# Hygienic four-axis delta robot

**Who needs it and why**
- Food and pharmaceutical packers who pick open product from a belt and wash the whole line down every day.
- Painted robots chip, and open joints and cables hold dirt above the product.

**What it must do**
- Hang over the belt, move a tool in three directions and turn it about the vertical without end.
- Payload 3 kg over a working diameter of 1200 mm, at least 220 mm high. The bottom of that space may lie at most 1150 mm below the mounting face.
- 90 picks a minute all day (25 mm up, 305 across, 25 down) with 3 kg, in a room at 25 °C.
- Survive 300 N at the tool flange in any direction (a hard stop).
- Tool turn: 10 N m peak, 500 rpm.

**Where it lives**
- Foam and jets daily, water up to 80 °C, IP67.
- No exposed cable, no fan, and no part that can drop off over the food.

**What it fits**
- A flat overhead frame, drilled to our pattern. Inside it are 200 mm of sheltered height for the connections.
- The head without its arms stays inside a 1050 mm circle, because robots hang side by side.
- At most 120 kg.
- Tool flange to ISO 9409-1-31.5-4-M5.
- 400 V three-phase, 4.4 kW of motor power at most. The drives sit in the line's cabinet.

**Business**
- 50 a year.
- A premium product: cleanability and uptime come before cost.

The designer's answer:

## Three load cases

300 N on 3 kg is 10 g, which is the strength case. Over the work space I estimate that it asks at most 256 N m of one shoulder and 1375 N of one rod. Picking all day is the heat case. The 80 °C wash sets the fits of everything plastic.

## The rods follow from a 45 degree joint

At the rim the platform stands 600 mm to the side of an arm's plane. With 850 mm rods the joints tilt asin(600/850) = 44.9 degrees, and I build them for 45. Rods of 750 mm would be lighter but would ask for 53 degrees.

The shoulders lie 135 mm from the centre and the wrists 53. The farthest wrist is then 600 + 135 - 53 = 682 mm back and 860 down, or 1098 mm from its shoulder. A 335 mm arm and the rod make 1185. With the platform 564 mm aside the rod reaches only 636 in the arm's plane, but 335 + 636 = 971 still exceeds the 907 needed there, so the leg never straightens. Full diameter runs from 610 to 860 mm under the shoulders, and tapers to 1000 mm at 910.

## Three cans, not one drum

One drum over all the motors would be about 940 mm across and hang 0.7 m² of flat floor above the food. Instead each motor lies along its shoulder axis in its own round can, 180 mm across, which sheds water and comes off alone. The can's axis stands 20 mm above the shoulder's, which puts the widest gap above the motor, where the plugs and cable loops lie.

A 56 mm bracket carries gearbox, can and arm, and hangs from a 15 mm head plate. The outer metal that we make is polished stainless steel, nearly all of it 316. Painted aluminium would be lighter, but it chips, and 120 kg leaves room for steel.

## Shoulder drives

Each shoulder has a bought 1.4 kW servo and a 35 to 1 planetary gearbox, good for 150 N m rated and 300 peak.

- Peak: 300 / 35 = 8.6 N m at the motor, which gives 18.
- Continuous: I use 90 N m rms, for heat.
- Speed: 4500 / 35 = 129 rpm, or 770 degrees a second.
- Brake: 9 × 35 = 315 N m, above the 256 needed.

## Getting the heat out of a smooth can

A working shoulder loses an estimated 65 W. Fins hold dirt and a fan is ruled out. Two extruded aluminium bridges therefore carry the heat from the motor's sides to the can's wall, through a soft pad at the motor and 1 mm of elastic silicone at the wall. Can and bracket pass an estimated 0.57 K/W to still air: 65 × 0.57 = 37 K, so the can stands near 62 °C in a 25 °C room.

## Arms and rods

A weld at the arm's root would sit where bending is greatest. So the hub and the first 260 mm of arm are milled and turned from one block. The 45 × 5 mm tube is butt-welded on there, 75 mm from the elbow, where bending is a quarter of that at the root (75/301).

With a 3 mm wall the seam would reach an estimated 40 MPa stress range at the lower rim. The limit is 42, of which the usual factor leaves 42 / 1.35 = 31, and a crack could drop the arm's end. The 5 mm wall brings the seam to 40 × 3900 / 5670 = 28 MPa. That doesn't yet prove its life: the 40 is an estimate, and the 42 holds for 10 million cycles, which 90 picks a minute reach in 77 days. Before release the stress range has to be worked out for the full life and a welded arm tested; if it is too high, the wall must grow. The milled part's bore is 30 mm, which keeps a backing spigot under the seam. TIG doesn't melt through 5 mm between square edges, so both edges are bevelled down to the spigot before welding; the model shows the seam filled.

The rods are 14 × 1 mm tube: π² × 193 000 × 868 / 850² = 2290 N to buckle, against 1375.

## Joints that cannot let go

Ball cups held by springs are cheap and tilt far, but a crash can pop them apart, and the springs hang over the food. I use crossed pins. A shaft through each elbow and wrist carries a knuckle at both ends, and each rod eye turns on a capped pin. All run in acetal bushes behind rubber seals, with 0.06 mm of play on diameter, of which about 0.02 is left in the hot wash.

The knuckle's hollow journal is the hardest-worked section: 1375 N × 23.5 mm / 195 mm³ = 166 MPa nominal, and an estimated 348 in its 1 mm root radius. Annealed 316 yields near 200 MPa, so the knuckles' bar is duplex 1.4462, which yields at 450.

## Turning the tool

A motor on the platform would add about 1.9 kg with its gearbox, to a payload of 3, and a cable that flexes over the food. So a 200 W servo stands on the head, under a closed hood, and drives the tool through a 10 to 1 gearbox and a telescopic shaft with two universal joints.

At the upper rim the shaft tilts atan(600/615) = 44.3 degrees, so it sees up to 10 / cos 44.3° = 14 N m. The bought ball spline carries 20. Its two grooves and a keyed nut keep both forks in one plane, so the tool turns evenly. The work space needs lengths from 615 to 1053 mm, and the buffers stand at 610 and 1058.

The platform is milled from acetal to keep it light. Because acetal grows in the wash, the wrist bushes and the spindle's bearing pair sit in steel sleeves and a steel cartridge.

## Making fifty a year

At 150 brackets a year I mill from plate. A casting needs tooling, and polishing opens its pores. Plate and lids are laser-cut, tubes sawn, round pieces turned. Cans, arms, rods, hood and telescope tube are welded and polished. The elbow bores, rod eyes and spline seat are cut after welding, so weld distortion doesn't reach them. The heat bridge has one section, apart from a foot that is cut back at both ends, so it is sawn from an extrusion. The special lip seals are moulded, and the top gasket is cut from sheet.

Servos, gearboxes, ball spline, spindle bearings, shaft seals and hygienic screws are bought.

## Cables, assembly and service

No motor moves, so no cable flexes. Each lead of the three shoulder motors makes one loop on its motor, rises inside the bracket and ends in a socket on top of the plate. The tool motor's two leads end in sockets in the hood's lid.

Each drive is built on the bench: bracket, gearbox, motor, can, then arm. The plate first gets its centre block, with the tool axis's gearbox and motor; then the drives are dowelled and screwed under it. Hood, telescope, platform and rods follow. To reach a motor, undo seven M6 screws and draw the can back.

## Check against the brief

- **1200 mm diameter, 220 high:** met, 250 high.
- **Bottom within 1150 mm of the mounting face:** met, 1015 at the flange.
- **3 kg at 90 picks a minute:** to be tested. I estimate 100 before the heat limit; faster cycles are for bursts.
- **300 N:** to be tested. Shoulders, brakes, rods and the duplex knuckles have margin by estimate.
- **10 N m at the tool:** to be tested. Gearbox (18 N m) and spline have margin, but the joints' acetal bushes see about 17 MPa.
- **500 rpm, endless:** met; the motor's 6000 rpm through 10 to 1 allow 600.
- **IP67, foam, jets and 80 °C wash:** to be tested.
- **No exposed cable, no fan:** met; the leads run inside cans, brackets and hood, and the cans cool in still air.
- **No part that can drop off:** to be tested, the arm's seam included. The joints are captive and their screws are set with threadlocker. The drain plugs, the weep plugs and the telescope's vent, grease nipple and drain screw would otherwise be held only by being tight, so they get threadlocker too, of a grade that still opens, renewed each time.
- **Sheltered height 200 mm:** met. The hood and its sockets rise 113 mm above the plate, which leaves 87 for the mating plugs and the bend of their cables.
- **Head in 1050 mm:** met, 940 over the cans' ends.
- **120 kg:** to be weighed; estimated at 109.
- **Flat frame:** met; six M10 bolts through the plate's lobes hold the robot.
- **Tool flange:** met, four M5 on a 31.5 mm circle round a 20 mm pilot.
- **400 V, 4.4 kW:** met, 3 × 1.4 + 0.2.
- **Cleanability and uptime:** not shown; they need swab tests after a wash, and a long picking run to measure the wear of the acetal bushes and seals.
- **Cost:** not costed.

Weak spots, all still open:

- The telescope clears a bracket by only about 2.4 mm, and the shoulders have no hard stops, so the controller must hold the work space. If it fails, an arm could strike someone: interlocked guards beyond the full reach of arms, rods and tool must stop the drives before anyone gets in, and the stopping time has to be tested.
- The tool shaft winds up by about a degree at 6 N m. The buyer must say what error a pick allows; a smaller one needs a thicker spline shaft.
- The tool axis has no brake, so the tool can turn with the power off. If the buyer's tools can't allow that, the servo needs one.
- In a 45 °C room the cans would reach about 81 °C. Bare steel burns at a touch from about 65 °C, so the robot may be released only for rooms up to 25 °C, and only once the cans, measured there after a day's picking, stay below 65: the 62 is an estimate.

Open point, not in the model that follows:

- The guards are missing, and hold up the release. How far out they stand has to be worked out with the line's builder, from the full reach and the tested stopping time.

design.py (build123d, millimetres) builds the pieces and their assembly, and ends with product, the parts list, where each made piece names the folder of its shop programs. Its other words: bodies: what moves as one, the first standing still; joins: how the copies of a body hold; joints: a tree, each at 0 in the pose drawn; stops: copies that meet at the end of a range; loops: pins that close a linkage; couples: gears, screws, belts and cables; cables: drawn only; order: each copy with the way it comes from, and how far; show: about six seconds of the product at work; stands: false if it is held, hung or bolted down; mounted: what a wall, door or bench holds; yearly: how many are made in a year; spec: the ratings, loads, sizes and flows of such a product; drives: what moves each axis; tools: tool points with their payload; tolerances: datums, sizes and fits that matter, by piece. Part 1 of 3:

FILE: design.py
"""Hygienic four-axis delta robot: 1200 mm working diameter, 3 kg payload."""

import math
from types import SimpleNamespace as Sizes

from build123d import *


# ---------------------------------------------------------------- axes and links
SHOULDER_R = 135
ARM_L = 335
ROD_L = 850
ROD_GAP = 106
WRIST_R = 53
ARM_UP, ARM_DOWN = -56, 100  # from level, downward positive; the work space takes -46 to 93
WORK_D, WORK_DEPTH = 1200, (610, 860)  # the work space is a cylinder under the shoulders
WORK_CONE = (1000, 910)  # below it tapers to this diameter and depth, clear of the poses in which the rods lie in one plane
UPPER_CROSS_Z = 46  # above the shoulders, low enough for the telescope to pass under the brackets
LOWER_CROSS_Z = 41  # above the wrist shafts
PLATFORM_AT = (-124, -175, -704)  # as it stands, from the middle of the shoulders
TOOL_TURN = -67
LEG_TURNS = (0, 120, 240)
CHEEK_SIDES = (1, -1, 1)  # the rear arm's knuckles have their cheeks inward

# ---------------------------------------------------------------- fits and standard parts
LEAD = 0.5  # lead-in chamfer
EDGE_BREAK = 0.3  # of cut edges that a hand meets
PLAY = 0.04  # on diameter, of pilots
CLOSE_PLAY = 0.01  # on diameter, of ground steel that stands still in steel
RUN_PLAY = 0.06  # on diameter, of ground journals in polymer bushes, which are reamed once they are pressed in; soaked and at 80 C they keep 0.02
PRESS = 0.09  # on diameter, between polymer and steel
WELD_GAP = 0.2  # on diameter, of spigots that are welded in; twice this in the cans and the hood
LIP_SQUEEZE, HUB_LIP_SQUEEZE, JOINT_SQUEEZE, SEAL_STRETCH = 0.5, 0.7, 0.3, 0.4  # of the moulded seals
PITCH = {3: 0.5, 4: 0.7, 5: 0.8, 6: 1, 8: 1.25, 10: 1.5}
CLEAR = {3: 3.4, 4: 4.5, 5: 5.5, 6: 6.6, 8: 9}
CAP_HEAD = {3: 5.5, 4: 7, 5: 8.5, 6: 10, 8: 13}  # ISO 4762
COUNTERBORE = {3: 6.5, 5: 10}
SUNK_HEAD = 2.24  # ISO 10642, times the thread
HYGIENIC_HEAD = {5: (10, 7, 4.5), 6: (14, 10, 7), 8: (17, 13, 7), 12: (20, 16, 7)}  # collar, across flats, height
CORD, GROOVE_W, GROOVE_DEPTH = 2, 2.6, 1.6  # O-rings of the cans, brackets, hub covers and hood
THIN_CORD, THIN_GROOVE_W, THIN_GROOVE_DEPTH = 1.5, 2, 1.2  # O-rings of the hubs, joint pins and centre block

# ---------------------------------------------------------------- head plate (x out along a lobe, y along its shoulder axis)
PLATE_Z, PLATE_T = 116, 15  # underside, above the shoulders
LOBE_END, LOBE_W, LOBE_CORNER = 260, 70, 15
PLATE_INNER_CORNER = 20
MOUNT_X, MOUNT_GAP, MOUNT_D = 243, 34, 11
PLATE_HOLE_D, PLATE_DOWEL_DEPTH = 72, 11  # the dowels' holes are blind, so that no water gets past them
DOWEL_SLOT = (10, 8.05)  # a bracket's inner dowel places it; the outer one stands in a slot along the lobe, and only keeps it from turning
GASKET_T, GASKET_RIM, GASKET_END = 3, 6, 226  # a narrow rim, which the plate squeezes without bowing
MOUNT_SPACER_D, MOUNT_SPACER_T = 20, 2.4  # the mounting bolts clamp through these, and squeeze the gasket by a fifth
EARTH_AT, EARTH_DEPTH, EARTH_WASHER = (95, -25), 9.5, (6.4, 11, 1)

# ---------------------------------------------------------------- bracket and can (z along the shoulder axis from the arm's middle, y up)
BRACKET_FRONT, BRACKET_BACK, BRACKET_R, BRACKET_EDGE = -39, -95, 93, 1
BRACKET_MID = (BRACKET_FRONT + BRACKET_BACK) / 2
CAN_RISE = 20  # the can's axis above the shoulder's
CAN_D, CAN_END = 180, -413
CAN_EDGE = 1.5
CAN_WALL, CAN_LID_T, CAN_SEAT = 2, 3, -93.5
CAN_RING_BORE, CAN_RING_L, CAN_SPIGOT_L, CAN_SEAL_D = 150, 16, 4, 175
CAN_SCREW_R, CAN_SCREWS = 82, 7
CAN_SCREW_L, STEP_SCREW_L, CAN_THREAD_DEPTH = 65, 25, 13
DRAIN_Z, DRAIN_BOSS_D, DRAIN_BOSS_L, DRAIN_THREAD, DRAIN_PITCH = -127, 25, 7, 12, 1.5  # drain of the can
WEEP_Z, WEEP_FACE_D, WEEP_FACE_DEPTH, WEEP_THREAD_DEPTH = -55, 20, 0.6, 13  # opened to look for leaks past the output seal
SIDE_RING_Y, SIDE_RING_D, SIDE_RING_W, SIDE_RING_DEPTH = 50, 42, 1.5, 0.6
RELIEF_Z, RELIEF_FLAT, RELIEF_START = -78, 55, 14  # step that clears the telescope: its floor, its 45 degree flat from the axis, its x below
RELIEF_SIDE, RELIEF_TOP, RELIEF_CORNER, RELIEF_W = 70, 60, 11, 35
THROAT_D, LIP_SEAL_Z, LIP_SEAL_D, LIP_SEAL_W = 67, -42, 80, 8
WAY_X, WAY_Y, WAY_D = 26, 68, 20  # cable ways
WAY_POCKET_W, WAY_POCKET_Y, WAY_POCKET_FLOOR, WAY_POCKET_CORNER = 76, (61, 88), -56, 9
TOP_SCREW_X, TOP_SCREW_Z, TOP_THREAD_DEPTH = 65, 11, 18
TOP_DOWEL_X, TOP_DOWEL_D, TOP_DOWEL_L, TOP_DOWEL_DEPTH = 80, 8, 20, 10
TOP_SEAL = (178, 46, 8)  # length, width, corner
SOCKET_FLANGE, SOCKET_HOLES, SOCKET_THREAD_DEPTH = (28, 3), 22.6, 7  # flange sockets of the main motors
M23_SOCKET, M12_SOCKET, SOCKET_INSERT_L = (23, 22, 17), (16, 11, 10), 12  # barrel, its height, and the insert, which stays on its lead and passes the cable ways
POWER_LOOP, SIGNAL_LOOP = (30, -200, 50, 61), (24, -255, 69, 79)  # service loops on the motor: radius, z, first and last y
BRIDGE_L, BRIDGE_FOOT, BRIDGE_WEB, BRIDGE_CORNER = 293, (5, 60), 8, 1.5  # heat bridges from the motor's sides to the can
FOOT_L, FOOT_STEP, FOOT_BEVEL = 200, 8, 2.5  # the foot is cut back at both ends, to clear the gearbox and to take the slide plate's hooks
SHOE_T, SHOE_TURNS = 4, (-60, 54)  # the widest shoe that passes the can's ring
BED_T = 1  # elastic adhesive under the shoe: it takes up the tube's 0.45 out of round, and the 0.13 that the bridge outgrows it in 60 K
BRIDGE_SCREW_R, BRIDGE_SCREW_L, BRIDGE_THREAD_DEPTH = 81, 30, 12  # two countersunk screws in the can's ring place and hold each bridge
PAD_T, PAD_SQUEEZE = 3, 0.7  # motor, bridge and pad stray by 0.4 together
SLIDE_T, SLIDE_RAMP, SLIDE_RAMP_L, SLIDE_HOOK, SLIDE_PLAY = 1, 15, 8, 9.5, 0.2  # a greased plate floats on each pad, and rides up onto the motor by its ramp

# ---------------------------------------------------------------- drives (z toward the output, from the gearbox's output face)
GEAR_Z = -51  # main output face, from the arm's middle
FOURTH_Z = 88  # fourth output face, above the shoulders
MAIN = Sizes(
    out_d=63, out_l=13, pilot=31.5, out_pcd=50, out_bolt=6, out_turns=range(45, 360, 45),  # ISO 9409-1-50-7-M6
    nose_d=90, nose_z=-6, flange_z=-30, flange_t=7, flange_d=118, flange_pcd=109, flange_bolt=5, flange_depth=11,
    body_d=92, back_z=-99, back_pcd=62, back_bolt=5, journal_d=55, bearing_d=80, bearing_w=12,
    ring_d=72, stages=((5, -43, -59), (7, -64, -75)), planets=(4, 3), sun_d=25, sun_bearing=(47, 12),
    hub_d=44, hub_l=20, clamp_bolt=6, clamp_x=14.5, clamp_l=20, plug=(12, 1.5, 17, 12),
    adapter_bore=48, motor_z=-131, square=87, corner_r=56, motor_pilot=80, motor_pcd=100, motor_bolt=6, motor_depth=14,
    shaft=(19, 40), motor_flange=8, motor_l=222, stator=(76, 46, -28, -136), motor_bearing=(20, 47, 14), brake=(-156, -190), encoder=(56, 24),
)
FOURTH = Sizes(
    out_d=40, out_l=8, pilot=20, out_pcd=31.5, out_bolt=5, out_turns=(67.5, 112.5, 247.5, 292.5),  # on the circle of ISO 9409-1-31.5
    nose_d=64, nose_z=-6, flange_z=-19.5, flange_t=4, flange_d=86, flange_pcd=79, flange_bolt=4, flange_depth=10,
    body_d=66, back_z=-47, back_pcd=41, back_bolt=3, journal_d=35, bearing_d=52, bearing_w=5,
    ring_d=48, stages=((10, -23, -31),), planets=(3,), sun_d=20, sun_bearing=(32, 7),
    hub_d=28, hub_l=11, clamp_bolt=4, clamp_x=10, clamp_l=12, plug=(10, 1, 14, 8),
    adapter_bore=32, motor_z=-64, square=60, corner_r=40, motor_pilot=50, motor_pcd=70, motor_bolt=5, motor_depth=11.5,
    shaft=(14, 30), motor_flange=6, motor_l=74, stator=(54, 30, -14, -48), motor_bearing=(15, 28, 7), brake=None, encoder=(38, 11),
)
ADAPTER_RECESS, SPIGOT_L = 3, 2.5  # the motor's pilot goes into the adapter's recess, the gearbox's spigot into its bore
MOTOR_PLUG_X, MOTOR_PLUG_BACK, MOTOR_PLUG_D, MOTOR_PLUG_L = 20, 40, 26, 55
FOURTH_PLUG_X, FOURTH_PLUG = 13, (14, 12, 18)
OUTPUT_D, OUTPUT_BORE, OUTPUT_SPIGOT_L, OUTPUT_DOWEL = 65, 22, 4, (6, 30)
OUTPUT_PLAY = 0.1  # on diameter, in the gearbox's pilot: it takes up the 0.05 that the dowel's holes stray, and the lip seal follows that run-out
DOWEL_POSITION = 0.03  # zone of the dowel's holes in adapter and hub, whose pilot has the usual play

# ---------------------------------------------------------------- upper arm (x along it, z along the shoulder axis)
HUB_FLATS, HUB_BACK_BEVEL, HUB_FRONT_BEVEL, HUB_Z = 68, 20, 8, (-34, 29)
HUB_COLLAR_D, HUB_COLLAR_L, STUB_BLEND = 67, 4, 3
# The arm is one with its hub to STUB_END, where the tube is butt-welded on over a backing spigot and polished flush (FAT 71).
STUB_END, STUB_BORE, STUB_FLOOR = 260, 30, 40
HUB_POCKET_D, HUB_FLOOR, HUB_POST_D, HUB_SPIGOT_L, HUB_VENT_D, HUB_THREAD_DEPTH = 61, -22, 18, 6, 20, 14
HUB_SEAL_D, HUB_SEAL_STRETCH = 73, 1.4
HUB_RING_D, COVER_RING_D = 61, 59.5  # mean diameters of the O-rings behind the hub and round its cover
COVER_D, COVER_T, COVER_SPIGOT_L = 64, 3, 6
COVER_THREAD = 10  # the M8 passes through it, and an M10 screw jacks the cover off the hub's post
ARM_D, ARM_TIP = 45, 351
ARM_WALL, ARM_CAP_T = 5, 2
SLEEVE_D, SLEEVE_L = 22, 55

# ---------------------------------------------------------------- rod joints (from the eye's middle: x out along the cross shaft, z toward the cheek)
JOURNAL_D, BUSH_D, BUSH_FLANGE_D, BUSH_LEAD = 14, 16, 18.4, 0.3
END_PLAY = 0.08  # at each end; of the 0.16, the stack's scatter takes 0.05, and a wash at 80 C takes 0.09 at an eye and 0.04 at an elbow or wrist
SEAL_D, SEAL_T = 22, 2
ROD_D, EYE_D, EYE_W, EYE_FLAT_L, EYE_NECK = 14, 24, 12, 13, 18
ROD_WALL, EYE_SPIGOT_L, EYE_HOLLOW = 1, 6, (8, 9)
KNUCKLE_R, CHEEK_T, CHEEK_EDGE, KNUCKLE_BACK_BEVEL = 10, 7, 3, 4
KNUCKLE_BACK = SLEEVE_L / 2 + SEAL_T - ROD_GAP / 2
CHEEK_Z = EYE_W / 2 + SEAL_T
NOSE_L, NOSE_BEVEL, NOSE_BLEND = 5, 2.5, 3
JOURNAL_BLEND, DOG_L, DOG_GAP = 1, 4, 0.2  # each knuckle has a hollow journal; the two meet in dogs, which keep the pins parallel
SHAFT_D, SHAFT_THREAD_DEPTH = 10, 13  # the cross shaft lies in both journals, and its screws only hold them endwise
PIN_CAP_D, PIN_CAP_T = 20, 3.5
PIN_SPIGOT, PIN_RECESS, PIN_SCREW_L = (10, 1), 1.1, 25  # the pin's shoulder stands on the cheek, so that its own length sets the end play

# ---------------------------------------------------------------- platform (z up from the wrist shafts)
PLATFORM_R, LUG_R, PLATFORM_EDGE, PLATFORM_CORNER = 47.5, 14, 3, 4.5  # the rear wrist's cheeks swing past the round body
BELLY_R, BELLY_Z, BELLY_EDGE = 42, -17, 2
WRIST_SLEEVE_D, WRIST_HEAD, WRIST_HEAD_LAND = 19, 21, 0.2  # a steel sleeve through each lug carries the bushes, and the lug grows along it under the seals
WRIST_KNURL_Z = (14, 25)  # a cross knurl behind its countersunk head holds it when the lug is warm
BEARING = (25, 42, 9)  # 71905, a preloaded pair set back to back, whose load centres lie 28 apart
BEARING_Z, BEARING_SHOULDER_D, BEARING_RING_D = (2, -10), 37, 30
BEARING_PRESS = 0.01  # the outer rings' seats are M6
CARTRIDGE_D, CARTRIDGE_KNURL_Z = 47, (-2, 7)  # the bearings sit in a steel cartridge, knurled into the platform and clamped between its flange and a nut
CARTRIDGE_FLANGE, CARTRIDGE_ROOM_D, CARTRIDGE_THREAD, CARTRIDGE_PITCH = (52.5, 2), 53, 46, 1
NUT_T, NUT_SLOT = 4.5, (4, 1.5)
DISC_D, DISC_Z = 50, (11.5, 18)
YOKE_SEAL_D, YOKE_SEAL_T, YOKE_SEAL_Z = 56, 6.5, 11
YOKE_SEAL_WALL, YOKE_LIP_ROOT, YOKE_LIP_T = 1.6, 3.5, 1  # the lip is a thin cone with room behind it
BEAD_D, BEAD_T = 57.6, 1.2  # the seals' beads snap into grooves
TOOL_SEAL_Z, TOOL_STEP_Z = -11, -18
SPINDLE_TENON, SPINDLE_TENON_L, SPINDLE_THREAD_DEPTH = (24, 14), 3, 13
TENON_PLAY = 0.08  # across the tenon; each of its flanks and of its pocket's is held to a quarter of this
TOOL_D, TOOL_Z, TOOL_PILOT, TOOL_PCD, TOOL_THREAD_DEPTH, TOOL_DOWEL = 40, (-22, -10.5), (20, 4), 31.5, 7, (5, 6)  # ISO 9409-1-31.5-4-M5

# ---------------------------------------------------------------- universal joints and telescope (z along the shaft, from a cross)
CROSS_W, CROSS_H, CROSS_CORNER = 22, 18, 3
CROSS_BUSH = (8, 10, 5.5, 15, 1)  # bore, outside, length, flange, flange thickness
CROSS_BUSH_PLAY = 0.05  # its bore is E10 once it is pressed in
FORK_GAP, YOKE_W, FORK_W, YOKE_R, YOKE_EDGE, POST_R = 24.1, 44, 48, 10, 4, 8
YOKE_DEPTH = LOWER_CROSS_Z - DISC_Z[1]
POST_TOP, POST_X, POST_EDGE = 28, 18, 4
POST_PIN_L, POST_PIN_DEPTH, POST_SPIGOT, POST_THREAD_DEPTH = 16, 10, (9, 2), 12
BAR_Z, BAR_HUB_D, BAR_CORNER = (26, 36), 22, 3.5
BAR_BOSS_L, BUFFER_FLOOR = 4, 35  # the lower fork bar closes the tube, and holds a buffer in a pocket
TUBE_DRAIN = (5, 8)  # a flush screw under that pocket lets out what wash water gets into the tube
UPPER_BOSS_D, UPPER_BOSS_TOP, BAR_PIN_D, BAR_PIN_Z = 20, 46, 4, 41  # the spline shaft is pressed into the upper fork bar and pinned
CROSS_PIN_COLLAR, CROSS_PIN_HEX, CROSS_PIN_HEX_L = (11, 1), 8, 3.5
CROSS_PIN_THREAD, CROSS_PIN_SEAT, CROSS_PIN_GAP = 6, 2, 0.1  # the journal bears in both cheeks
TUBE_D, TUBE_WALL, TUBE_END = 20, 1.5, 504
GUIDE_D, GUIDE_NOSE_D, GUIDE_Z = 32, 22, (489, 497, 506, 552)  # foot, start and end of the cone, top
GUIDE_CAP_D, GUIDE_CAP_T, NIPPLE_Z = 30, 7, 522
GUIDE_THREAD, GUIDE_PITCH, GUIDE_RELIEF_L, GUIDE_CAP_FLATS, GUIDE_CAP_RIM = 28, 1, 2, 27, 1
SPLINE_D = 13
SPLINE_Z, SPLINE_GROOVES_Z = (32, 552), 47  # the shaft's upper end and lower shoulder, and where its grooves begin
# The tube breathes through the bored shaft: in by a cross hole over the piston, past the bar's pin, and out by a membrane vent in the upper fork, far from the food.
SPLINE_BORE, VENT_D, VENT_Z = 5, 3.5, 546
VENT, VENT_PITCH, VENT_BORE = (6, 6, 10, 4), 0.75, 3  # the vent's thread, its length, across flats, head
BALL_D, BALL_R, SPLINE_ROOM = 2.5, 7, 0.6  # two rows of balls, so the forks go together in one plane only; room round the shaft in cap and stop ring
TORQUE_BUSH_D, TORQUE_BUSH_Z, GREASE_WAY_D = 24, (508, 544), 2  # the nut of a ball spline of size 13
SPLINE_KEY, KEY_SEAT, KEYWAY_DEPTH, CHIP_GROOVE_Z = (3, 16), 1.8, 1.4, (511, 514)  # DIN 6885; the keyway runs out in a groove
STOP_RING_T = 2
WIPER_D, WIPER_T, WIPER_LIP, WIPER_SQUEEZE, WIPER_BEAD_D = 19, 5, 1.5, 0.3, 20.4
NIPPLE = (6, 3.5, 7, 3)  # thread, its length, across flats, head
PISTON_L, PISTON_PLAY, PISTON_BORE, PISTON_FLATS, PISTON_THREAD_DEPTH = 5, 0.2, 10, 14.4, 12  # air passes its flats
BUFFER_D, BUFFER_L, BUFFER_SQUEEZE, PISTON_WASHER_T = 15, 8, 0.2, 2.5

# ---------------------------------------------------------------- centre block and hood (z above the shoulders)
BLOCK_D, BLOCK_Z, BLOCK_SEAL_SEAT, BLOCK_THROAT, BLOCK_POCKET_D = 112, (80, 117.5), 85, (52, 90), 88
BLOCK_PCD, BLOCK_SEAL_D, BLOCK_THREAD_DEPTH = 98, 107, 9
FOURTH_TURN, HOOD_OFFSET = 60, 15  # the hood stands toward the left and a little to the rear, to leave room for the plugs
HOOD_D, HOOD_WALL, HOOD_TOP, HOOD_LID_T = 120, 2, 233, 4
HOOD_FLANGE_D, HOOD_FLANGE_T, HOOD_SEAT_DEPTH, HOOD_PCD, HOOD_SEAL_D, HOOD_THREAD_DEPTH = 144, 8, 3, 132, 121, 7.5
HOOD_SOCKET, HOOD_SOCKET_THREAD, HOOD_SOCKET_PITCH = (40, -16), 16, 1.5
SLACK_AT, SLACK_Z, SLACK_R = (47, 33), 165, 17  # a loop in each lead lets the hood be lifted off the plugs

# ---------------------------------------------------------------- sizes that follow
PLATE_TOP = PLATE_Z + PLATE_T
CAN_TUBE_START = CAN_SEAT - CAN_RING_L
DRAIN_Y = CAN_RISE - CAN_D / 2 + CAN_WALL - DRAIN_BOSS_L
WEEP_Y = CAN_RISE - BRACKET_R + WEEP_FACE_DEPTH
PIN_CAP_Z = -EYE_W / 2 - THIN_GROOVE_DEPTH
BUSH_L = EYE_W / 2 - PIN_CAP_Z - END_PLAY
CROSS_PIN_SHOULDER = -FORK_GAP / 2 - CROSS_PIN_SEAT
SHAFT_HALF = SLEEVE_L / 2 + SEAL_T
NOSE_TIP = KNUCKLE_BACK + NOSE_L
DOG_TIP = (DOG_GAP - DOG_L - ROD_GAP) / 2
BAR_TOP = BAR_Z[1] + BAR_BOSS_L
TUBE_BORE = TUBE_D - 2 * TUBE_WALL
DRIVE_YOKE_BACK = UPPER_CROSS_Z - FOURTH_Z
FLANGE_ROOM_D = MAIN.flange_d + 1
SEAL_CHAMBER_Z = LIP_SEAL_Z - LIP_SEAL_W - LEAD
WAY_DEPTH = PLATE_Z - WAY_POCKET_Y[1] + WAY_POCKET_CORNER
HUB_VENT_END = HUB_POCKET_D / 2 - 3
ARM_SPIGOT_D = ARM_D - 2 * ARM_WALL - WELD_GAP
BAR_BOSS_D = TUBE_BORE - WELD_GAP
HOOD_LID_D = HOOD_D - 2 * HOOD_WALL - 2 * WELD_GAP
GUIDE_RELIEF_D = GUIDE_THREAD + 0.4
GUIDE_FLOOR, GUIDE_THREAD_FLOOR = TORQUE_BUSH_Z[0] - STOP_RING_T, TORQUE_BUSH_Z[1] - GUIDE_RELIEF_L / 2
KEYWAY_R = TORQUE_BUSH_D / 2 + KEYWAY_DEPTH
WIPER_Z = GUIDE_Z[3] + GUIDE_CAP_T - WIPER_T
BAR_END = SPLINE_Z[1] + PISTON_L + BUFFER_L - BUFFER_SQUEEZE
BRIDGE_X = MAIN.square / 2 + SLIDE_T + PAD_T - PAD_SQUEEZE
BRIDGE_MID = CAN_TUBE_START - CAN_SPIGOT_L - BRIDGE_L / 2
WEB_Y = (BRIDGE_FOOT[1] - BRIDGE_WEB) / 2
SLIDE_W, SLIDE_L = BRIDGE_FOOT[1] - 2 * BRIDGE_CORNER, FOOT_L + 2 * (SLIDE_PLAY + SLIDE_T)
PAD_L = FOOT_L - 2 * SLIDE_RAMP_L
CARTRIDGE_Z = (BEARING_Z[1], BEARING_Z[0] + BEARING[2])
BEARING_SHOULDER_Z = (BEARING_Z[1] + BEARING[2], BEARING_Z[0])
CLAMPED_Z = (CARTRIDGE_Z[0] + NUT_T, CARTRIDGE_Z[1] - CARTRIDGE_FLANGE[1])
UP = (Align.CENTER, Align.CENTER, Align.MIN)
DOWN = (Align.CENTER, Align.CENTER, Align.MAX)


def polar(r, turns, x=0, y=0):
    return [(x + r * math.cos(math.radians(a)), y + r * math.sin(math.radians(a))) for a in turns]


def spun(points, turn):
    c, s = math.cos(math.radians(turn)), math.sin(math.radians(turn))
    return [(x * c - y * s, x * s + y * c) for x, y in points]


def thrice(points):
    return [p for turn in LEG_TURNS for p in spun(points, turn)]


def at_z(points, z):
    return [(x, y, z) for x, y in points]


SQUARE, DIAGONAL, EIGHT = (0, 90, 180, 270), (45, 135, 225, 315), [22.5 + 45 * i for i in range(8)]
CAN_SCREW_AT = polar(CAN_SCREW_R, [90 + 360 * i / CAN_SCREWS for i in range(CAN_SCREWS)])
FACE_SCREW_AT, STEP_SCREW_AT = CAN_SCREW_AT[:4] + CAN_SCREW_AT[6:], CAN_SCREW_AT[4:6]
BRIDGE_SCREW_AT = [(math.sqrt(BRIDGE_SCREW_R**2 - (y - CAN_RISE) ** 2), y) for y in (-WEB_Y, WEB_Y)]
RING_SCREW_AT = [(side * x, y - CAN_RISE) for side in (1, -1) for x, y in BRIDGE_SCREW_AT]
TOP_SCREW_AT = [(x, BRACKET_MID + z) for x in (-TOP_SCREW_X, TOP_SCREW_X) for z in (-TOP_SCREW_Z, TOP_SCREW_Z)]
PLATE_SCREW_AT = thrice([(SHOULDER_R + x, y) for x, y in TOP_SCREW_AT])
PLATE_DOWEL_AT = thrice([(SHOULDER_R + x, BRACKET_MID) for x in (-TOP_DOWEL_X, TOP_DOWEL_X)])
PLATE_REAMED_AT, PLATE_SLOT_AT = PLATE_DOWEL_AT[::2], PLATE_DOWEL_AT[1::2]
MOUNT_AT = thrice([(MOUNT_X, BRACKET_MID + y) for y in (-MOUNT_GAP / 2, MOUNT_GAP / 2)])
POWER_AT, SIGNAL_AT = thrice([(SHOULDER_R - WAY_X, BRACKET_MID)]), thrice([(SHOULDER_R + WAY_X, BRACKET_MID)])
SOCKET_HOLE_AT = [(x * SOCKET_HOLES / 2, y * SOCKET_HOLES / 2) for x in (-1, 1) for y in (-1, 1)]
SOCKET_SCREW_AT = thrice([(SHOULDER_R + way + x, BRACKET_MID + y) for way in (-WAY_X, WAY_X) for x, y in SOCKET_HOLE_AT])
BLOCK_SCREW_AT = polar(BLOCK_PCD / 2, DIAGONAL)
HOOD_SCREW_AT = polar(HOOD_PCD / 2, SQUARE)
PLATE_BLOCK_AT = spun(BLOCK_SCREW_AT, FOURTH_TURN)
PLATE_HOOD_AT = spun(polar(HOOD_PCD / 2, SQUARE, y=HOOD_OFFSET), FOURTH_TURN)
FOURTH_PLUG_Y = (FOURTH.square + FOURTH_PLUG[1]) / 2 + 1
HOOD_SOCKET_AT = [(side * HOOD_SOCKET[0], HOOD_SOCKET[1]) for side in (-1, 1)]


# ================================================================ sketches and holes that many pieces use
def outline(points, plane=Plane.XY):
    """A closed outline. A third number on a corner is its chamfer; ("R", radius) rounds it."""
    with BuildSketch() as sketch:
        with BuildLine():
            Polyline(*[p[:2] for p in points], close=True)
        make_face()
        for x, y, *edge in points:
            if edge:
                corner = sketch.vertices().sort_by_distance((x, y, 0))[0]
                fillet(corner, edge[1]) if edge[0] == "R" else chamfer(corner, edge[0])
    return plane * sketch.sketch


def section(points):
    """Half the section of a turned piece, as (radius, z)."""
    return outline(points, Plane.XZ)


def ring(bore, outside, z0, z1):
    return section([(bore / 2, z0), (outside / 2, z0), (outside / 2, z1), (bore / 2, z1)])


def sink(d, depth, lead=0):
    """A round pocket, down from each location, with a lead-in."""
    Cylinder(d / 2, depth, align=DOWN, mode=Mode.SUBTRACT)
    if lead:
        Cone(d / 2, d / 2 + lead, lead, align=DOWN, mode=Mode.SUBTRACT)


def tapped(d, depth):
    """A blind thread, with its core drilled three pitches deeper."""
    sink(d, depth)
    sink(core(d), depth + 3 * PITCH[d])


def core(d, pitch=None):
    return round(d - (pitch or PITCH[d]) + 0.001, 1)


def countersunk(d, depth):
    sink(CLEAR[d], depth, (SUNK_HEAD * d - CLEAR[d]) / 2)


def facing(point, way):
    return Location(Plane(point, z_dir=way))


# ================================================================ head
def plate_outline(inset=0, end=LOBE_END, corner=LOBE_CORNER):
    near, far = BRACKET_MID + LOBE_W / 2 - inset, BRACKET_MID - LOBE_W / 2 + inset
    crotch = -(far + near * math.sin(math.radians(30))) / math.cos(math.radians(30))
    radii = (corner, corner, PLATE_INNER_CORNER + inset) * len(LEG_TURNS)
    return outline([(*p, "R", r) for p, r in zip(thrice([(end, far), (end, near), (crotch, near)]), radii)])


def dowel_slots():
    with BuildSketch() as sketch:
        for at, turn in zip(PLATE_SLOT_AT, LEG_TURNS):
            with Locations(at):
                SlotOverall(*DOWEL_SLOT, rotation=turn)
    return sketch.sketch


def make_head_plate():
    with BuildPart() as plate:
        extrude(plate_outline(), PLATE_T, dir=(0, 0, 1))
        extrude(dowel_slots(), PLATE_DOWEL_DEPTH, mode=Mode.SUBTRACT)
        chamfer([e for slot in plate.faces().sort_by(Axis.Z)[0].inner_wires() for e in slot.edges()], LEAD)
        chamfer([e for side in (0, -1) for e in plate.faces().sort_by(Axis.Z)[side].outer_wire().edges()], EDGE_BREAK)
        with Locations((0, 0, PLATE_T)):
            sink(PLATE_HOLE_D, PLATE_T)
            for places, d in ((MOUNT_AT, MOUNT_D), (POWER_AT + SIGNAL_AT, WAY_D), (PLATE_SCREW_AT, CLEAR[8])):
                with Locations(*places):
                    sink(d, PLATE_T)
            with Locations(*SOCKET_SCREW_AT):
                tapped(3, SOCKET_THREAD_DEPTH)
            with Locations(*PLATE_HOOD_AT):
                tapped(5, HOOD_THREAD_DEPTH)
            with Locations(EARTH_AT):
                tapped(6, EARTH_DEPTH)
        recess = BLOCK_Z[1] - PLATE_Z
        with Locations(facing((0, 0, 0), (0, 0, -1))):  # pilot of the centre block
            sink(BLOCK_D, recess, LEAD)
        with Locations(*[facing(p, (0, 0, -1)) for p in at_z(PLATE_BLOCK_AT, recess)]):
            tapped(5, BLOCK_THREAD_DEPTH)
        with Locations(*[facing(p, (0, 0, -1)) for p in at_z(PLATE_REAMED_AT, 0)]):
            sink(TOP_DOWEL_D, PLATE_DOWEL_DEPTH, LEAD)
    return plate.part


def make_top_gasket():
    with BuildPart() as gasket:
        extrude(plate_outline(), GASKET_T, dir=(0, 0, 1))
        extrude(plate_outline(GASKET_RIM, GASKET_END, LOBE_CORNER / 2), GASKET_T, dir=(0, 0, 1), mode=Mode.SUBTRACT)
        with Locations(*at_z(MOUNT_AT, GASKET_T)):
            sink(MOUNT_SPACER_D - SEAL_STRETCH, GASKET_T)
    return gasket.part


def mount_spacer_section():
    return ring(MOUNT_D, MOUNT_SPACER_D, 0, MOUNT_SPACER_T)


def make_mount_spacer():
    with BuildPart() as spacer:
        revolve(mount_spacer_section(), Axis.Z)
    return spacer.part


def bracket_outline():
    with BuildSketch() as sketch:
        with Locations((0, CAN_RISE)):
            Circle(BRACKET_R)
            Rectangle(2 * BRACKET_R, PLATE_Z - CAN_RISE, align=(Align.CENTER, Align.MIN))
    return sketch.sketch


def relief_outline():
    """The step on the bracket's inner side, where the telescope swings past."""
    near, far = (r / math.cos(math.radians(45)) for r in (RELIEF_FLAT, RELIEF_FLAT + RELIEF_W))
    outer, low = RELIEF_SIDE + RELIEF_W, -BRACKET_R
    return outline([(RELIEF_START, low), (far + low, low), (outer, outer - far), (outer, RELIEF_TOP), (RELIEF_SIDE, RELIEF_TOP, "R", RELIEF_CORNER),
                    (RELIEF_SIDE, RELIEF_SIDE - near), (RELIEF_START, RELIEF_START - near, "R", RELIEF_CORNER)], Plane.XY.offset(RELIEF_Z))


def way_pocket_outline():
    """The cables turn upward in this pocket."""
    with BuildSketch(Plane.XY.offset(BRACKET_BACK)) as sketch:
        with Locations((0, sum(WAY_POCKET_Y) / 2)):
            RectangleRounded(WAY_POCKET_W, WAY_POCKET_Y[1] - WAY_POCKET_Y[0], WAY_POCKET_CORNER)
    return sketch.sketch


def make_bracket():
    seat, chamber = GEAR_Z + MAIN.flange_z, SEAL_CHAMBER_Z
    with BuildPart() as bracket:
        extrude(Pos(0, 0, BRACKET_BACK) * bracket_outline(), BRACKET_FRONT - BRACKET_BACK)
        rims = [e for group in bracket.edges().group_by(Axis.Z)[::2] for e in group if e.center().Y < PLATE_Z - 1]
        chamfer([e for e in rims if abs(e.center().Z - BRACKET_MID) > 1], BRACKET_EDGE)
        extrude(relief_outline(), BRACKET_FRONT - RELIEF_Z, dir=(0, 0, 1), mode=Mode.SUBTRACT)
        with Locations(facing((0, CAN_RISE, BRACKET_BACK), (0, 0, -1))):
            sink(CAN_D, CAN_SEAT - BRACKET_BACK, LEAD)
        with BuildSketch(Plane.XY.offset(CAN_SEAT)):
            with Locations((0, CAN_RISE)):
                Circle((CAN_SEAL_D + GROOVE_W) / 2)
                Circle((CAN_SEAL_D - GROOVE_W) / 2, mode=Mode.SUBTRACT)
        extrude(amount=GROOVE_DEPTH, mode=Mode.SUBTRACT)
        revolve(section([(0, BRACKET_BACK), (FLANGE_ROOM_D / 2, BRACKET_BACK), (FLANGE_ROOM_D / 2, seat), (MAIN.nose_d / 2, seat, LEAD), (MAIN.nose_d / 2, chamber),
                         (LIP_SEAL_D / 2, chamber, LEAD), (LIP_SEAL_D / 2, LIP_SEAL_Z), (THROAT_D / 2, LIP_SEAL_Z), (THROAT_D / 2, BRACKET_FRONT),
                         (0, BRACKET_FRONT)]), Axis.Z, mode=Mode.SUBTRACT)
        with Locations(*[facing(p, (0, 0, -1)) for p in at_z(polar(MAIN.flange_pcd / 2, EIGHT), seat)]):
            tapped(MAIN.flange_bolt, MAIN.flange_depth)
        with Locations(*[(x, y + CAN_RISE, BRACKET_FRONT) for x, y in CAN_SCREW_AT]):
            sink(CLEAR[6], BRACKET_FRONT - BRACKET_BACK)
        extrude(way_pocket_outline(), WAY_POCKET_FLOOR - BRACKET_BACK, mode=Mode.SUBTRACT)
        with Locations(*[facing((x, PLATE_Z, BRACKET_MID), (0, 1, 0)) for x in (-WAY_X, WAY_X)]):
            sink(WAY_D, WAY_DEPTH)
        with Locations(*[facing((x, PLATE_Z, z), (0, 1, 0)) for x, z in TOP_SCREW_AT]):
            tapped(8, TOP_THREAD_DEPTH)
        with Locations(*[facing((x, PLATE_Z, BRACKET_MID), (0, 1, 0)) for x in (-TOP_DOWEL_X, TOP_DOWEL_X)]):
            sink(TOP_DOWEL_D, TOP_DOWEL_DEPTH, LEAD)
        with BuildSketch(Plane((0, PLATE_Z, BRACKET_MID), (1, 0, 0), (0, -1, 0))):
            RectangleRounded(TOP_SEAL[0] + GROOVE_W, TOP_SEAL[1] + GROOVE_W, TOP_SEAL[2] + GROOVE_W / 2)
            RectangleRounded(TOP_SEAL[0] - GROOVE_W, TOP_SEAL[1] - GROOVE_W, TOP_SEAL[2] - GROOVE_W / 2, mode=Mode.SUBTRACT)
        extrude(amount=GROOVE_DEPTH, mode=Mode.SUBTRACT)
        with Locations(facing((0, WEEP_Y - 1, WEEP_Z), (0, -1, 0))):
            sink(WEEP_FACE_D, 1)
            sink(8, WEEP_THREAD_DEPTH + 1)
            sink(core(8), -WEEP_Y - LIP_SEAL_D / 2 + 3)
        with BuildSketch(Plane((-BRACKET_R, SIDE_RING_Y, BRACKET_MID), z_dir=(1, 0, 0))):
            Circle((SIDE_RING_D + SIDE_RING_W) / 2)
            Circle((SIDE_RING_D - SIDE_RING_W) / 2, mode=Mode.SUBTRACT)
        extrude(amount=SIDE_RING_DEPTH, mode=Mode.SUBTRACT)
    return bracket.part


def can_tube_section():
    bore, outside = CAN_D / 2 - CAN_WALL, CAN_D / 2
    return section([(bore, CAN_END), (outside, CAN_END, "R", CAN_EDGE), (outside, CAN_TUBE_START), (bore, CAN_TUBE_START)])


def make_can_tube():
    with BuildPart() as tube:
        revolve(can_tube_section(), Axis.Z)
        with Locations(facing((0, -CAN_D / 2, DRAIN_Z), (0, -1, 0))):
            sink(DRAIN_BOSS_D, 3 * CAN_WALL)
    return tube.part


def make_can_lid():
    with BuildPart() as lid:
        Cylinder(CAN_D / 2 - CAN_WALL - WELD_GAP, CAN_LID_T, align=UP)
    return lid.part


def can_ring_section():
    outside, spigot, end = (CAN_D - 2 * PLAY) / 2, CAN_D / 2 - CAN_WALL - WELD_GAP, -CAN_RING_L - CAN_SPIGOT_L
    return section([(CAN_RING_BORE / 2, 0, LEAD), (outside, 0, 0.3), (outside, -CAN_RING_L), (spigot, -CAN_RING_L), (spigot, end, LEAD), (CAN_RING_BORE / 2, end, LEAD)])


def make_can_ring():
    with BuildPart() as flange:
        revolve(can_ring_section(), Axis.Z)
        with Locations(*CAN_SCREW_AT):
            tapped(6, CAN_THREAD_DEPTH)
        with Locations(*RING_SCREW_AT):
            countersunk(4, CAN_RING_L + CAN_SPIGOT_L)
    return flange.part


def drain_boss_section():
    r = (DRAIN_BOSS_D - WELD_GAP) / 2
    return section([(DRAIN_THREAD / 2, 0), (r, 0, 1.5), (r, -DRAIN_BOSS_L), (DRAIN_THREAD / 2, -DRAIN_BOSS_L)])


def make_drain_boss():
    with BuildPart() as boss:
        revolve(drain_boss_section(), Axis.Z)
    return boss.part


def wall_band(outside, thick):
    """About the motor's axis: a band that follows the can's wall, as far round as a shoe does."""
    sector = outline([(0, CAN_RISE), *polar(2 * CAN_D, SHOE_TURNS, y=CAN_RISE)])
    with BuildSketch() as sketch:
        with Locations((0, CAN_RISE)):
            Circle(outside)
            Circle(outside - thick, mode=Mode.SUBTRACT)
        add(sector, mode=Mode.INTERSECT)
    return sketch.sketch


def heat_bridge_outline():
    """A foot for the pad, two webs that take the screws, and a shoe."""
    wall = CAN_D / 2 - CAN_WALL - BED_T
    shoe = wall_band(wall, SHOE_T)
    with BuildSketch() as sketch:
        with Locations((BRIDGE_X, 0)):
            Rectangle(*BRIDGE_FOOT, align=(Align.MIN, Align.CENTER))
        with Locations((BRIDGE_X, -WEB_Y), (BRIDGE_X, WEB_Y)):
            Rectangle(wall, BRIDGE_WEB, align=(Align.MIN, Align.CENTER))
        with Locations((0, CAN_RISE)):
            Circle(wall - SHOE_T / 2, mode=Mode.INTERSECT)
        add(shoe)
        fillet(sketch.vertices(), BRIDGE_CORNER)
    return sketch.sketch


def make_heat_bridge():
    """Both ends are alike, so that it serves either side of the motor."""
    foot, end = FOOT_L / 2, BRIDGE_L / 2
    step = [(BRIDGE_X, foot - FOOT_BEVEL), (BRIDGE_X + FOOT_BEVEL, foot), (BRIDGE_X + FOOT_STEP, foot), (BRIDGE_X + FOOT_STEP, end), (BRIDGE_X, end)]
    with BuildPart() as bridge:
        extrude(heat_bridge_outline(), end, both=True)
        for way in (1, -1):
            extrude(outline([(x, way * z) for x, z in step], Plane.XZ), BRIDGE_FOOT[1] / 2 + 1, both=True, mode=Mode.SUBTRACT)
            with Locations(*[facing(p, (0, 0, way)) for p in at_z(BRIDGE_SCREW_AT, way * end)]):
                tapped(4, BRIDGE_THREAD_DEPTH)
    return bridge.part


def make_slide_plate():
    """It lies on z = 0, the motor's side. Its hooks take the drag of fitting, which the soft pad never feels."""
    t, end, ramp = SLIDE_T, SLIDE_L / 2, math.radians(SLIDE_RAMP)
    flat, rise = end - SLIDE_RAMP_L, SLIDE_RAMP_L * math.tan(ramp)
    half = [(flat, 0, "R", 2 * t), (end, rise, "R", 2 * t), (end, SLIDE_HOOK), (end - t, SLIDE_HOOK),
            (end - t, rise + t * math.tan(math.pi / 4 - ramp / 2), "R", t), (flat - t * math.tan(ramp / 2), t, "R", t)]
    with BuildPart() as plate:
        extrude(outline(half + [(-x, *rest) for x, *rest in reversed(half)], Plane.XZ), SLIDE_W / 2, both=True)
    return plate.part


def motor_outline(g):
    with BuildSketch() as sketch:
        Rectangle(g.square, g.square)
        Circle(g.corner_r, mode=Mode.INTERSECT)
    return sketch.sketch


def clamp_z(g):
    return (g.back_z + g.motor_z + ADAPTER_RECESS) / 2


def adapter_screw_z(g):
    return g.motor_z + ADAPTER_RECESS + g.back_bolt + 1


def motor_adapter(g):
    front = g.back_z
    with BuildPart() as adapter:
        extrude(Pos(0, 0, g.motor_z) * motor_outline(g), front - g.motor_z)
        with Locations(facing((0, 0, g.motor_z), (0, 0, -1))):
            sink(g.motor_pilot, ADAPTER_RECESS, LEAD)
        with Locations((0, 0, front)):
            sink(g.adapter_bore, front - g.motor_z, LEAD)
        with Locations(*[facing(p, (0, 0, -1)) for p in at_z(polar(g.back_pcd / 2, SQUARE), g.motor_z)]):
            sink(COUNTERBORE[g.back_bolt], adapter_screw_z(g) - g.motor_z)
            sink(CLEAR[g.back_bolt], front - g.motor_z)
        with Locations(*[facing(p, (0, 0, -1)) for p in at_z(polar(g.motor_pcd / 2, DIAGONAL), g.motor_z)]):
            tapped(g.motor_bolt, g.motor_depth)
        with Locations(facing((g.clamp_x, g.square / 2, clamp_z(g)), (0, 1, 0))):  # the key reaches the clamping hub here
            sink(g.plug[0], g.plug[3] + 2)
            sink(core(*g.plug[:2]), g.square / 2)
    return adapter.part


def make_motor_adapter():
    return motor_adapter(MAIN)


def make_fourth_adapter():
    return motor_adapter(FOURTH)


def block_section():
    seat, (low, high), outside = FOURTH_Z - FOURTH.flange_z, BLOCK_Z, (BLOCK_D - 2 * PLAY) / 2
    return section([(YOKE_SEAL_D / 2, low, LEAD), (outside, low, 1), (outside, high, 0.3), (BLOCK_POCKET_D / 2, high, LEAD), (BLOCK_POCKET_D / 2, seat),
                    (FOURTH.nose_d / 2, seat, LEAD),
                    (FOURTH.nose_d / 2, BLOCK_THROAT[1]), (BLOCK_THROAT[0] / 2, BLOCK_THROAT[1]), (BLOCK_THROAT[0] / 2, BLOCK_SEAL_SEAT),
                    (YOKE_SEAL_D / 2, BLOCK_SEAL_SEAT)])


def make_centre_block():
    with BuildPart() as block:
        revolve(block_section(), Axis.Z)
        revolve(ring(BLOCK_SEAL_D - THIN_GROOVE_W, BLOCK_SEAL_D + THIN_GROOVE_W, BLOCK_Z[1] - THIN_GROOVE_DEPTH, BLOCK_Z[1]), Axis.Z, mode=Mode.SUBTRACT)
        revolve(ring(BLOCK_THROAT[0], BEAD_D, BLOCK_SEAL_SEAT - BEAD_T, BLOCK_SEAL_SEAT), Axis.Z, mode=Mode.SUBTRACT)
        with Locations(*at_z(BLOCK_SCREW_AT, BLOCK_Z[1])):
            sink(CLEAR[5], BLOCK_Z[1] - BLOCK_Z[0])
        with Locations(*at_z(polar(FOURTH.flange_pcd / 2, EIGHT), FOURTH_Z - FOURTH.flange_z)):
            tapped(FOURTH.flange_bolt, FOURTH.flange_depth)
    return block.part


def hood_flange_section():
    seat, bore = HOOD_FLANGE_T - HOOD_SEAT_DEPTH, HOOD_D / 2 - HOOD_WALL
    return section([(bore, 0), (HOOD_FLANGE_D / 2, 0, LEAD), (HOOD_FLANGE_D / 2, HOOD_FLANGE_T, LEAD), (HOOD_D / 2 + WELD_GAP, HOOD_FLANGE_T, 0.3),
                    (HOOD_D / 2 + WELD_GAP, seat), (bore, seat)])


def make_hood_flange():
    with BuildPart() as flange:
        revolve(hood_flange_section(), Axis.Z)
        revolve(ring(HOOD_SEAL_D - GROOVE_W, HOOD_SEAL_D + GROOVE_W, 0, GROOVE_DEPTH), Axis.Z, mode=Mode.SUBTRACT)
        with Locations(*at_z(HOOD_SCREW_AT, HOOD_FLANGE_T)):
            sink(CLEAR[5], HOOD_FLANGE_T)
    return flange.part


def hood_tube_section():
    bore, outside, foot, top = HOOD_D / 2 - HOOD_WALL, HOOD_D / 2, HOOD_FLANGE_T - HOOD_SEAT_DEPTH, HOOD_TOP - PLATE_TOP
    return section([(bore, foot), (outside, foot), (outside, top, "R", CAN_EDGE), (bore, top)])


def make_hood_tube():
    with BuildPart() as tube:
        revolve(hood_tube_section(), Axis.Z)
    return tube.part


def make_hood_lid():
    with BuildPart() as lid:
        Cylinder(HOOD_LID_D / 2, HOOD_LID_T, align=UP)
        with Locations(*at_z(HOOD_SOCKET_AT, HOOD_LID_T)):
            sink(HOOD_SOCKET_THREAD, HOOD_LID_T)
    return lid.part


# ================================================================ upper arm
def output_adapter_section(stock=0):
    tail, spigot, bore, track, front = (MAIN.pilot - OUTPUT_PLAY) / 2, (MAIN.pilot - PLAY) / 2, OUTPUT_BORE / 2, OUTPUT_D / 2 + stock, HUB_Z[0]
    return section([(bore, GEAR_Z - OUTPUT_SPIGOT_L), (tail, GEAR_Z - OUTPUT_SPIGOT_L, LEAD), (tail, GEAR_Z), (track, GEAR_Z, 0.8 + stock), (track, front, 0.3 + stock),
                    (spigot, front), (spigot, front + OUTPUT_SPIGOT_L, LEAD), (bore, front + OUTPUT_SPIGOT_L)])

def make_output_adapter():
    with BuildPart() as adapter:
        revolve(output_adapter_section(), Axis.Z)
        with Locations(*at_z(polar(MAIN.out_pcd / 2, MAIN.out_turns), HUB_Z[0])):
            sink(CLEAR[MAIN.out_bolt], HUB_Z[0] - GEAR_Z)
        with Locations((MAIN.out_pcd / 2, 0, HUB_Z[0])):
            sink(OUTPUT_DOWEL[0], HUB_Z[0] - GEAR_Z)
    return adapter.part


def hub_seal_section():
    bore, outside, high = (OUTPUT_D - HUB_SEAL_STRETCH) / 2, HUB_SEAL_D / 2, HUB_Z[0] - BRACKET_FRONT
    return section([(bore, high), (HUB_COLLAR_D / 2, high), (outside, 0.5), (outside, -HUB_LIP_SQUEEZE), (outside - 1, -HUB_LIP_SQUEEZE),
                    (THROAT_D / 2, 1.8), (bore, 1.8)])


def make_hub_seal():
    with BuildPart() as seal:
        revolve(hub_seal_section(), Axis.Z)
    return seal.part


def hub_outline():
    h = HUB_FLATS / 2
    return outline([(h, -h, HUB_FRONT_BEVEL), (h, h, HUB_FRONT_BEVEL), (-h, h, HUB_BACK_BEVEL), (-h, -h, HUB_BACK_BEVEL)])


def stub_section(land=ARM_D / 2 + STUB_BLEND + 0.2):
    """The arm's root, as (radius, distance along the arm)."""
    flat, tip, spigot = HUB_FLATS / 2, STUB_END + HUB_SPIGOT_L, ARM_SPIGOT_D / 2
    return section([(0, flat - 1), (land, flat - 1), (land, flat), (ARM_D / 2, flat, "R", STUB_BLEND), (ARM_D / 2, STUB_END), (spigot, STUB_END), (spigot, tip, LEAD),
                    (STUB_BORE / 2, tip), (STUB_BORE / 2, STUB_FLOOR), (0, STUB_FLOOR)])


def make_arm_hub():
    back, front = HUB_Z
    with BuildPart() as hub:
        extrude(Pos(0, 0, back + HUB_COLLAR_L) * hub_outline(), front - back - HUB_COLLAR_L, dir=(0, 0, 1))
        chamfer(hub.edges().filter_by(Plane.XY), EDGE_BREAK)
        with Locations((0, 0, back)):
            Cylinder(HUB_COLLAR_D / 2, HUB_COLLAR_L, align=UP)
        revolve(Rot(0, 90, 0) * stub_section(), Axis.X)
        with Locations(facing((STUB_FLOOR, 0, 0), (1, 0, 0))):
            sink(HUB_VENT_D, STUB_FLOOR - HUB_VENT_END)
        with Locations((0, 0, front)):
            sink(HUB_POCKET_D, front - HUB_FLOOR, LEAD)
        with Locations((0, 0, HUB_FLOOR)):  # the cover's screw goes into this post
            Cylinder(HUB_POST_D / 2, front - COVER_SPIGOT_L - HUB_FLOOR, align=UP)
        with Locations((0, 0, front - COVER_SPIGOT_L)):
            tapped(8, HUB_THREAD_DEPTH)
        with Locations(facing((0, 0, back), (0, 0, -1))):
            sink(MAIN.pilot, OUTPUT_SPIGOT_L + LEAD, LEAD)
        revolve(ring(HUB_RING_D - THIN_GROOVE_W, HUB_RING_D + THIN_GROOVE_W, back, back + THIN_GROOVE_DEPTH), Axis.Z, mode=Mode.SUBTRACT)
        with Locations(*at_z(polar(MAIN.out_pcd / 2, MAIN.out_turns), HUB_FLOOR)):
            sink(CLEAR[MAIN.out_bolt], HUB_FLOOR - back)
        with Locations((MAIN.out_pcd / 2, 0, HUB_FLOOR)):
            sink(OUTPUT_DOWEL[0], HUB_FLOOR - back)
    return hub.part


def hub_cover_section():
    spigot, hole = HUB_POCKET_D / 2 - 0.05, COVER_THREAD / 2
    return section([(hole, -COVER_SPIGOT_L), (spigot, -COVER_SPIGOT_L, LEAD), (spigot, 0), (COVER_D / 2, 0), (COVER_D / 2, COVER_T, "R", 2), (hole, COVER_T)])


def make_hub_cover():
    with BuildPart() as cover:
        revolve(hub_cover_section(), Axis.Z)
        revolve(ring(HUB_POCKET_D - 2 * GROOVE_DEPTH, COVER_D, -(COVER_SPIGOT_L + GROOVE_W) / 2, -(COVER_SPIGOT_L - GROOVE_W) / 2), Axis.Z, mode=Mode.SUBTRACT)
    return cover.part


def make_arm_tube():
    with BuildPart() as tube:
        revolve(ring(ARM_D - 2 * ARM_WALL, ARM_D, STUB_END, ARM_TIP - ARM_CAP_T), Axis.Z)
        with Locations(facing((ARM_D / 2, 0, ARM_L), (1, 0, 0))):
            sink(SLEEVE_D, ARM_D)
    return tube.part


def arm_cap_section():
    spigot = ARM_SPIGOT_D / 2
    return section([(0, -ARM_CAP_T), (spigot, -ARM_CAP_T, LEAD), (spigot, 0), (ARM_D / 2, 0), (ARM_D / 2, ARM_CAP_T, "R", 1), (0, ARM_CAP_T)])


def make_arm_cap():
    with BuildPart() as cap:
        revolve(arm_cap_section(), Axis.Z)
    return cap.part


def elbow_sleeve_section():
    bore, outside, end = BUSH_D / 2, (SLEEVE_D - WELD_GAP) / 2, SLEEVE_L / 2
    return section([(bore, -end, BUSH_LEAD), (outside, -end, 0.3), (outside, end, 0.3), (bore, end, BUSH_LEAD)])


def make_elbow_sleeve():
    with BuildPart() as sleeve:
        revolve(elbow_sleeve_section(), Axis.Z)
    return sleeve.part


# ================================================================ rod joints and rods
def joint_bush_section():
    """In a rod's eye, the flange thrusts on the cheek and the plain end on the pin's cap."""
    bore, outside, top = JOURNAL_D / 2, (BUSH_D + PRESS) / 2, SEAL_T - END_PLAY
    return section([(bore, -BUSH_L, 0.3), (outside, -BUSH_L, 0.3), (outside, 0), (BUSH_FLANGE_D / 2, 0), (BUSH_FLANGE_D / 2, top), (bore, top, JOURNAL_BLEND)])


def make_joint_bush():
    with BuildPart() as bush:
        revolve(joint_bush_section(), Axis.Z)
    return bush.part


def joint_seal_section():
    bore, outside, top = (BUSH_FLANGE_D - SEAL_STRETCH) / 2, SEAL_D / 2, SEAL_T + JOINT_SQUEEZE
    return section([(bore, 0), (outside, 0), (outside, top - 1), (KNUCKLE_R, top), (KNUCKLE_R - 0.6, top), (bore, top - 1)])


def make_joint_seal():
    with BuildPart() as seal:
        revolve(joint_seal_section(), Axis.Z)
    return seal.part


def cross_shaft_section(stock=0):
    r = (SHAFT_D - CLOSE_PLAY) / 2 + stock
    return section([(0, -SHAFT_HALF), (r, -SHAFT_HALF, 0.7 + stock), (r, SHAFT_HALF, 0.7 + stock), (0, SHAFT_HALF)])


def make_cross_shaft():
    with BuildPart() as shaft:
        revolve(cross_shaft_section(), Axis.Z)
        with Locations(*[facing((0, 0, way * SHAFT_HALF), (0, 0, way)) for way in (1, -1)]):
            tapped(5, SHAFT_THREAD_DEPTH)
    return shaft.part


def nose_outline(back=KNUCKLE_BACK):
    r = KNUCKLE_R
    return outline([(back, -r), (NOSE_TIP, -r, NOSE_BEVEL), (NOSE_TIP, r, NOSE_BEVEL), (back, r)])


def cheek_outline(back=KNUCKLE_BACK):
    with BuildSketch() as sketch:
        Circle(KNUCKLE_R)
        Rectangle(-back, 2 * KNUCKLE_R, align=(Align.MAX, Align.CENTER))
    return sketch.sketch


def journal_section():
    """The knuckle's journal, as (radius, x)."""
    r = (JOURNAL_D - RUN_PLAY) / 2
    land = r + 2 * JOURNAL_BLEND
    return section([(0, DOG_TIP), (r, DOG_TIP, 0.3), (r, KNUCKLE_BACK, "R", JOURNAL_BLEND), (land, KNUCKLE_BACK), (land, KNUCKLE_BACK + 1), (0, KNUCKLE_BACK + 1)])


def make_knuckle():
    r, top = KNUCKLE_R, CHEEK_Z + CHEEK_T
    with BuildPart() as knuckle:
        extrude(Pos(0, 0, CHEEK_Z) * cheek_outline(), CHEEK_T)
        fillet([e for e in knuckle.edges().group_by(Axis.Z)[-1] if e.center().X > KNUCKLE_BACK + 1], CHEEK_EDGE)
        with Locations((KNUCKLE_BACK, 0, -r)):
            Box(NOSE_L, 2 * r, r + CHEEK_Z, align=(Align.MIN, Align.CENTER, Align.MIN))
        fillet(knuckle.edges().sort_by_distance((NOSE_TIP, 0, CHEEK_Z))[0], NOSE_BLEND)
        nose = nose_outline()
        with BuildSketch(Plane.XY.offset(-r)):  # the nose's bevels let the rod tilt 45 degrees
            with Locations((NOSE_TIP, 0)):
                Rectangle(2 * NOSE_BEVEL, 2 * r)
            add(nose, mode=Mode.SUBTRACT)
        extrude(amount=r + CHEEK_Z - NOSE_BLEND, mode=Mode.SUBTRACT)
        with BuildSketch(Plane.YZ.offset(KNUCKLE_BACK)):  # round, where it covers the seal
            Rectangle(4 * r, 2 * r, align=(Align.CENTER, Align.MAX))
            Circle(r, mode=Mode.SUBTRACT)
        extrude(amount=NOSE_L, mode=Mode.SUBTRACT)
        bevel = outline([(KNUCKLE_BACK, top - KNUCKLE_BACK_BEVEL), (KNUCKLE_BACK + KNUCKLE_BACK_BEVEL, top), (KNUCKLE_BACK, top)], Plane.XZ)
        extrude(bevel, r, both=True, mode=Mode.SUBTRACT)
        revolve(Rot(0, 90, 0) * journal_section(), Axis.X)
        with Locations(facing((DOG_TIP, 0, 0), (-1, 0, 0))):
            sink(SHAFT_D, KNUCKLE_BACK - DOG_TIP, 0.3)
            sink(CLEAR[5], NOSE_TIP - DOG_TIP)
        with Locations((DOG_TIP, CLOSE_PLAY / 2, 0)):  # room for the other knuckle's dog
            Box(DOG_L, JOURNAL_D, 2 * JOURNAL_D, align=(Align.MIN, Align.MAX, Align.CENTER), mode=Mode.SUBTRACT)
        with Locations(facing((0, 0, CHEEK_Z), (0, 0, -1))):
            sink(PIN_SPIGOT[0], PIN_RECESS)
            sink(5, CHEEK_T)
    return knuckle.part


def thread_relief(d, pitch):
    """Diameter and length of the groove that a turned thread runs out in."""
    return d - 1.4 * pitch, 1.5 * pitch


def hex_corner(flats):
    return round(flats / math.cos(math.radians(30)) / 2, 1)


def joint_pin_section(stock=0):
    hole, journal, spigot = CLEAR[5] / 2, (JOURNAL_D - RUN_PLAY) / 2 + stock, (PIN_SPIGOT[0] - CLOSE_PLAY) / 2 + stock
    back, foot = PIN_CAP_Z - PIN_CAP_T, CHEEK_Z + PIN_SPIGOT[1]
    return section([(hole, foot), (spigot, foot, 0.3 + stock), (spigot, CHEEK_Z), (journal, CHEEK_Z, 0.3 + stock), (journal, PIN_CAP_Z), (PIN_CAP_D / 2, PIN_CAP_Z),
                    (PIN_CAP_D / 2, back, "R", 2.5), (hole, back)])


def hexagon_cut(flats, z, length):
    with BuildSketch(Plane.XY.offset(z)) as sketch:
        Circle(flats)
        RegularPolygon(flats / 2, 6, major_radius=False, mode=Mode.SUBTRACT)
    return extrude(sketch.sketch, length, mode=Mode.SUBTRACT)


def make_joint_pin():
    with BuildPart() as pin:
        revolve(joint_pin_section(), Axis.Z)
    return pin.part


def rod_eye_section():
    ball, neck, spigot, end = EYE_D / 2, ROD_D / 2, (ROD_D - WELD_GAP) / 2 - ROD_WALL, EYE_NECK + EYE_SPIGOT_L
    throat = math.sqrt(ball**2 - neck**2)
    with BuildSketch(Plane.XZ) as sketch:
        with BuildLine():
            ThreePointArc((0, -ball), (ball, 0), (neck, throat))
            Polyline((neck, throat), (neck, EYE_NECK), (spigot, EYE_NECK), (spigot, end - LEAD), (spigot - LEAD, end), (0, end), (0, -ball))
        make_face()
    return sketch.sketch


def make_rod_eye():
    with BuildPart() as eye:
        revolve(rod_eye_section(), Axis.Z)
        with Locations((0, 0, EYE_NECK + EYE_SPIGOT_L)):
            sink(*EYE_HOLLOW)
        with Locations(*[(side * (EYE_W + EYE_D) / 2, 0, EYE_FLAT_L) for side in (-1, 1)]):
            Box(EYE_D, 2 * EYE_D, 2 * EYE_D, align=DOWN, mode=Mode.SUBTRACT)
        with Locations(facing((EYE_W / 2, 0, 0), (1, 0, 0))):
            sink(BUSH_D, EYE_W, BUSH_LEAD)
    return eye.part


def make_rod_tube():
    with BuildPart() as tube:
        revolve(ring(ROD_D - 2 * ROD_WALL, ROD_D, EYE_NECK, ROD_L - EYE_NECK), Axis.Z)
    return tube.part
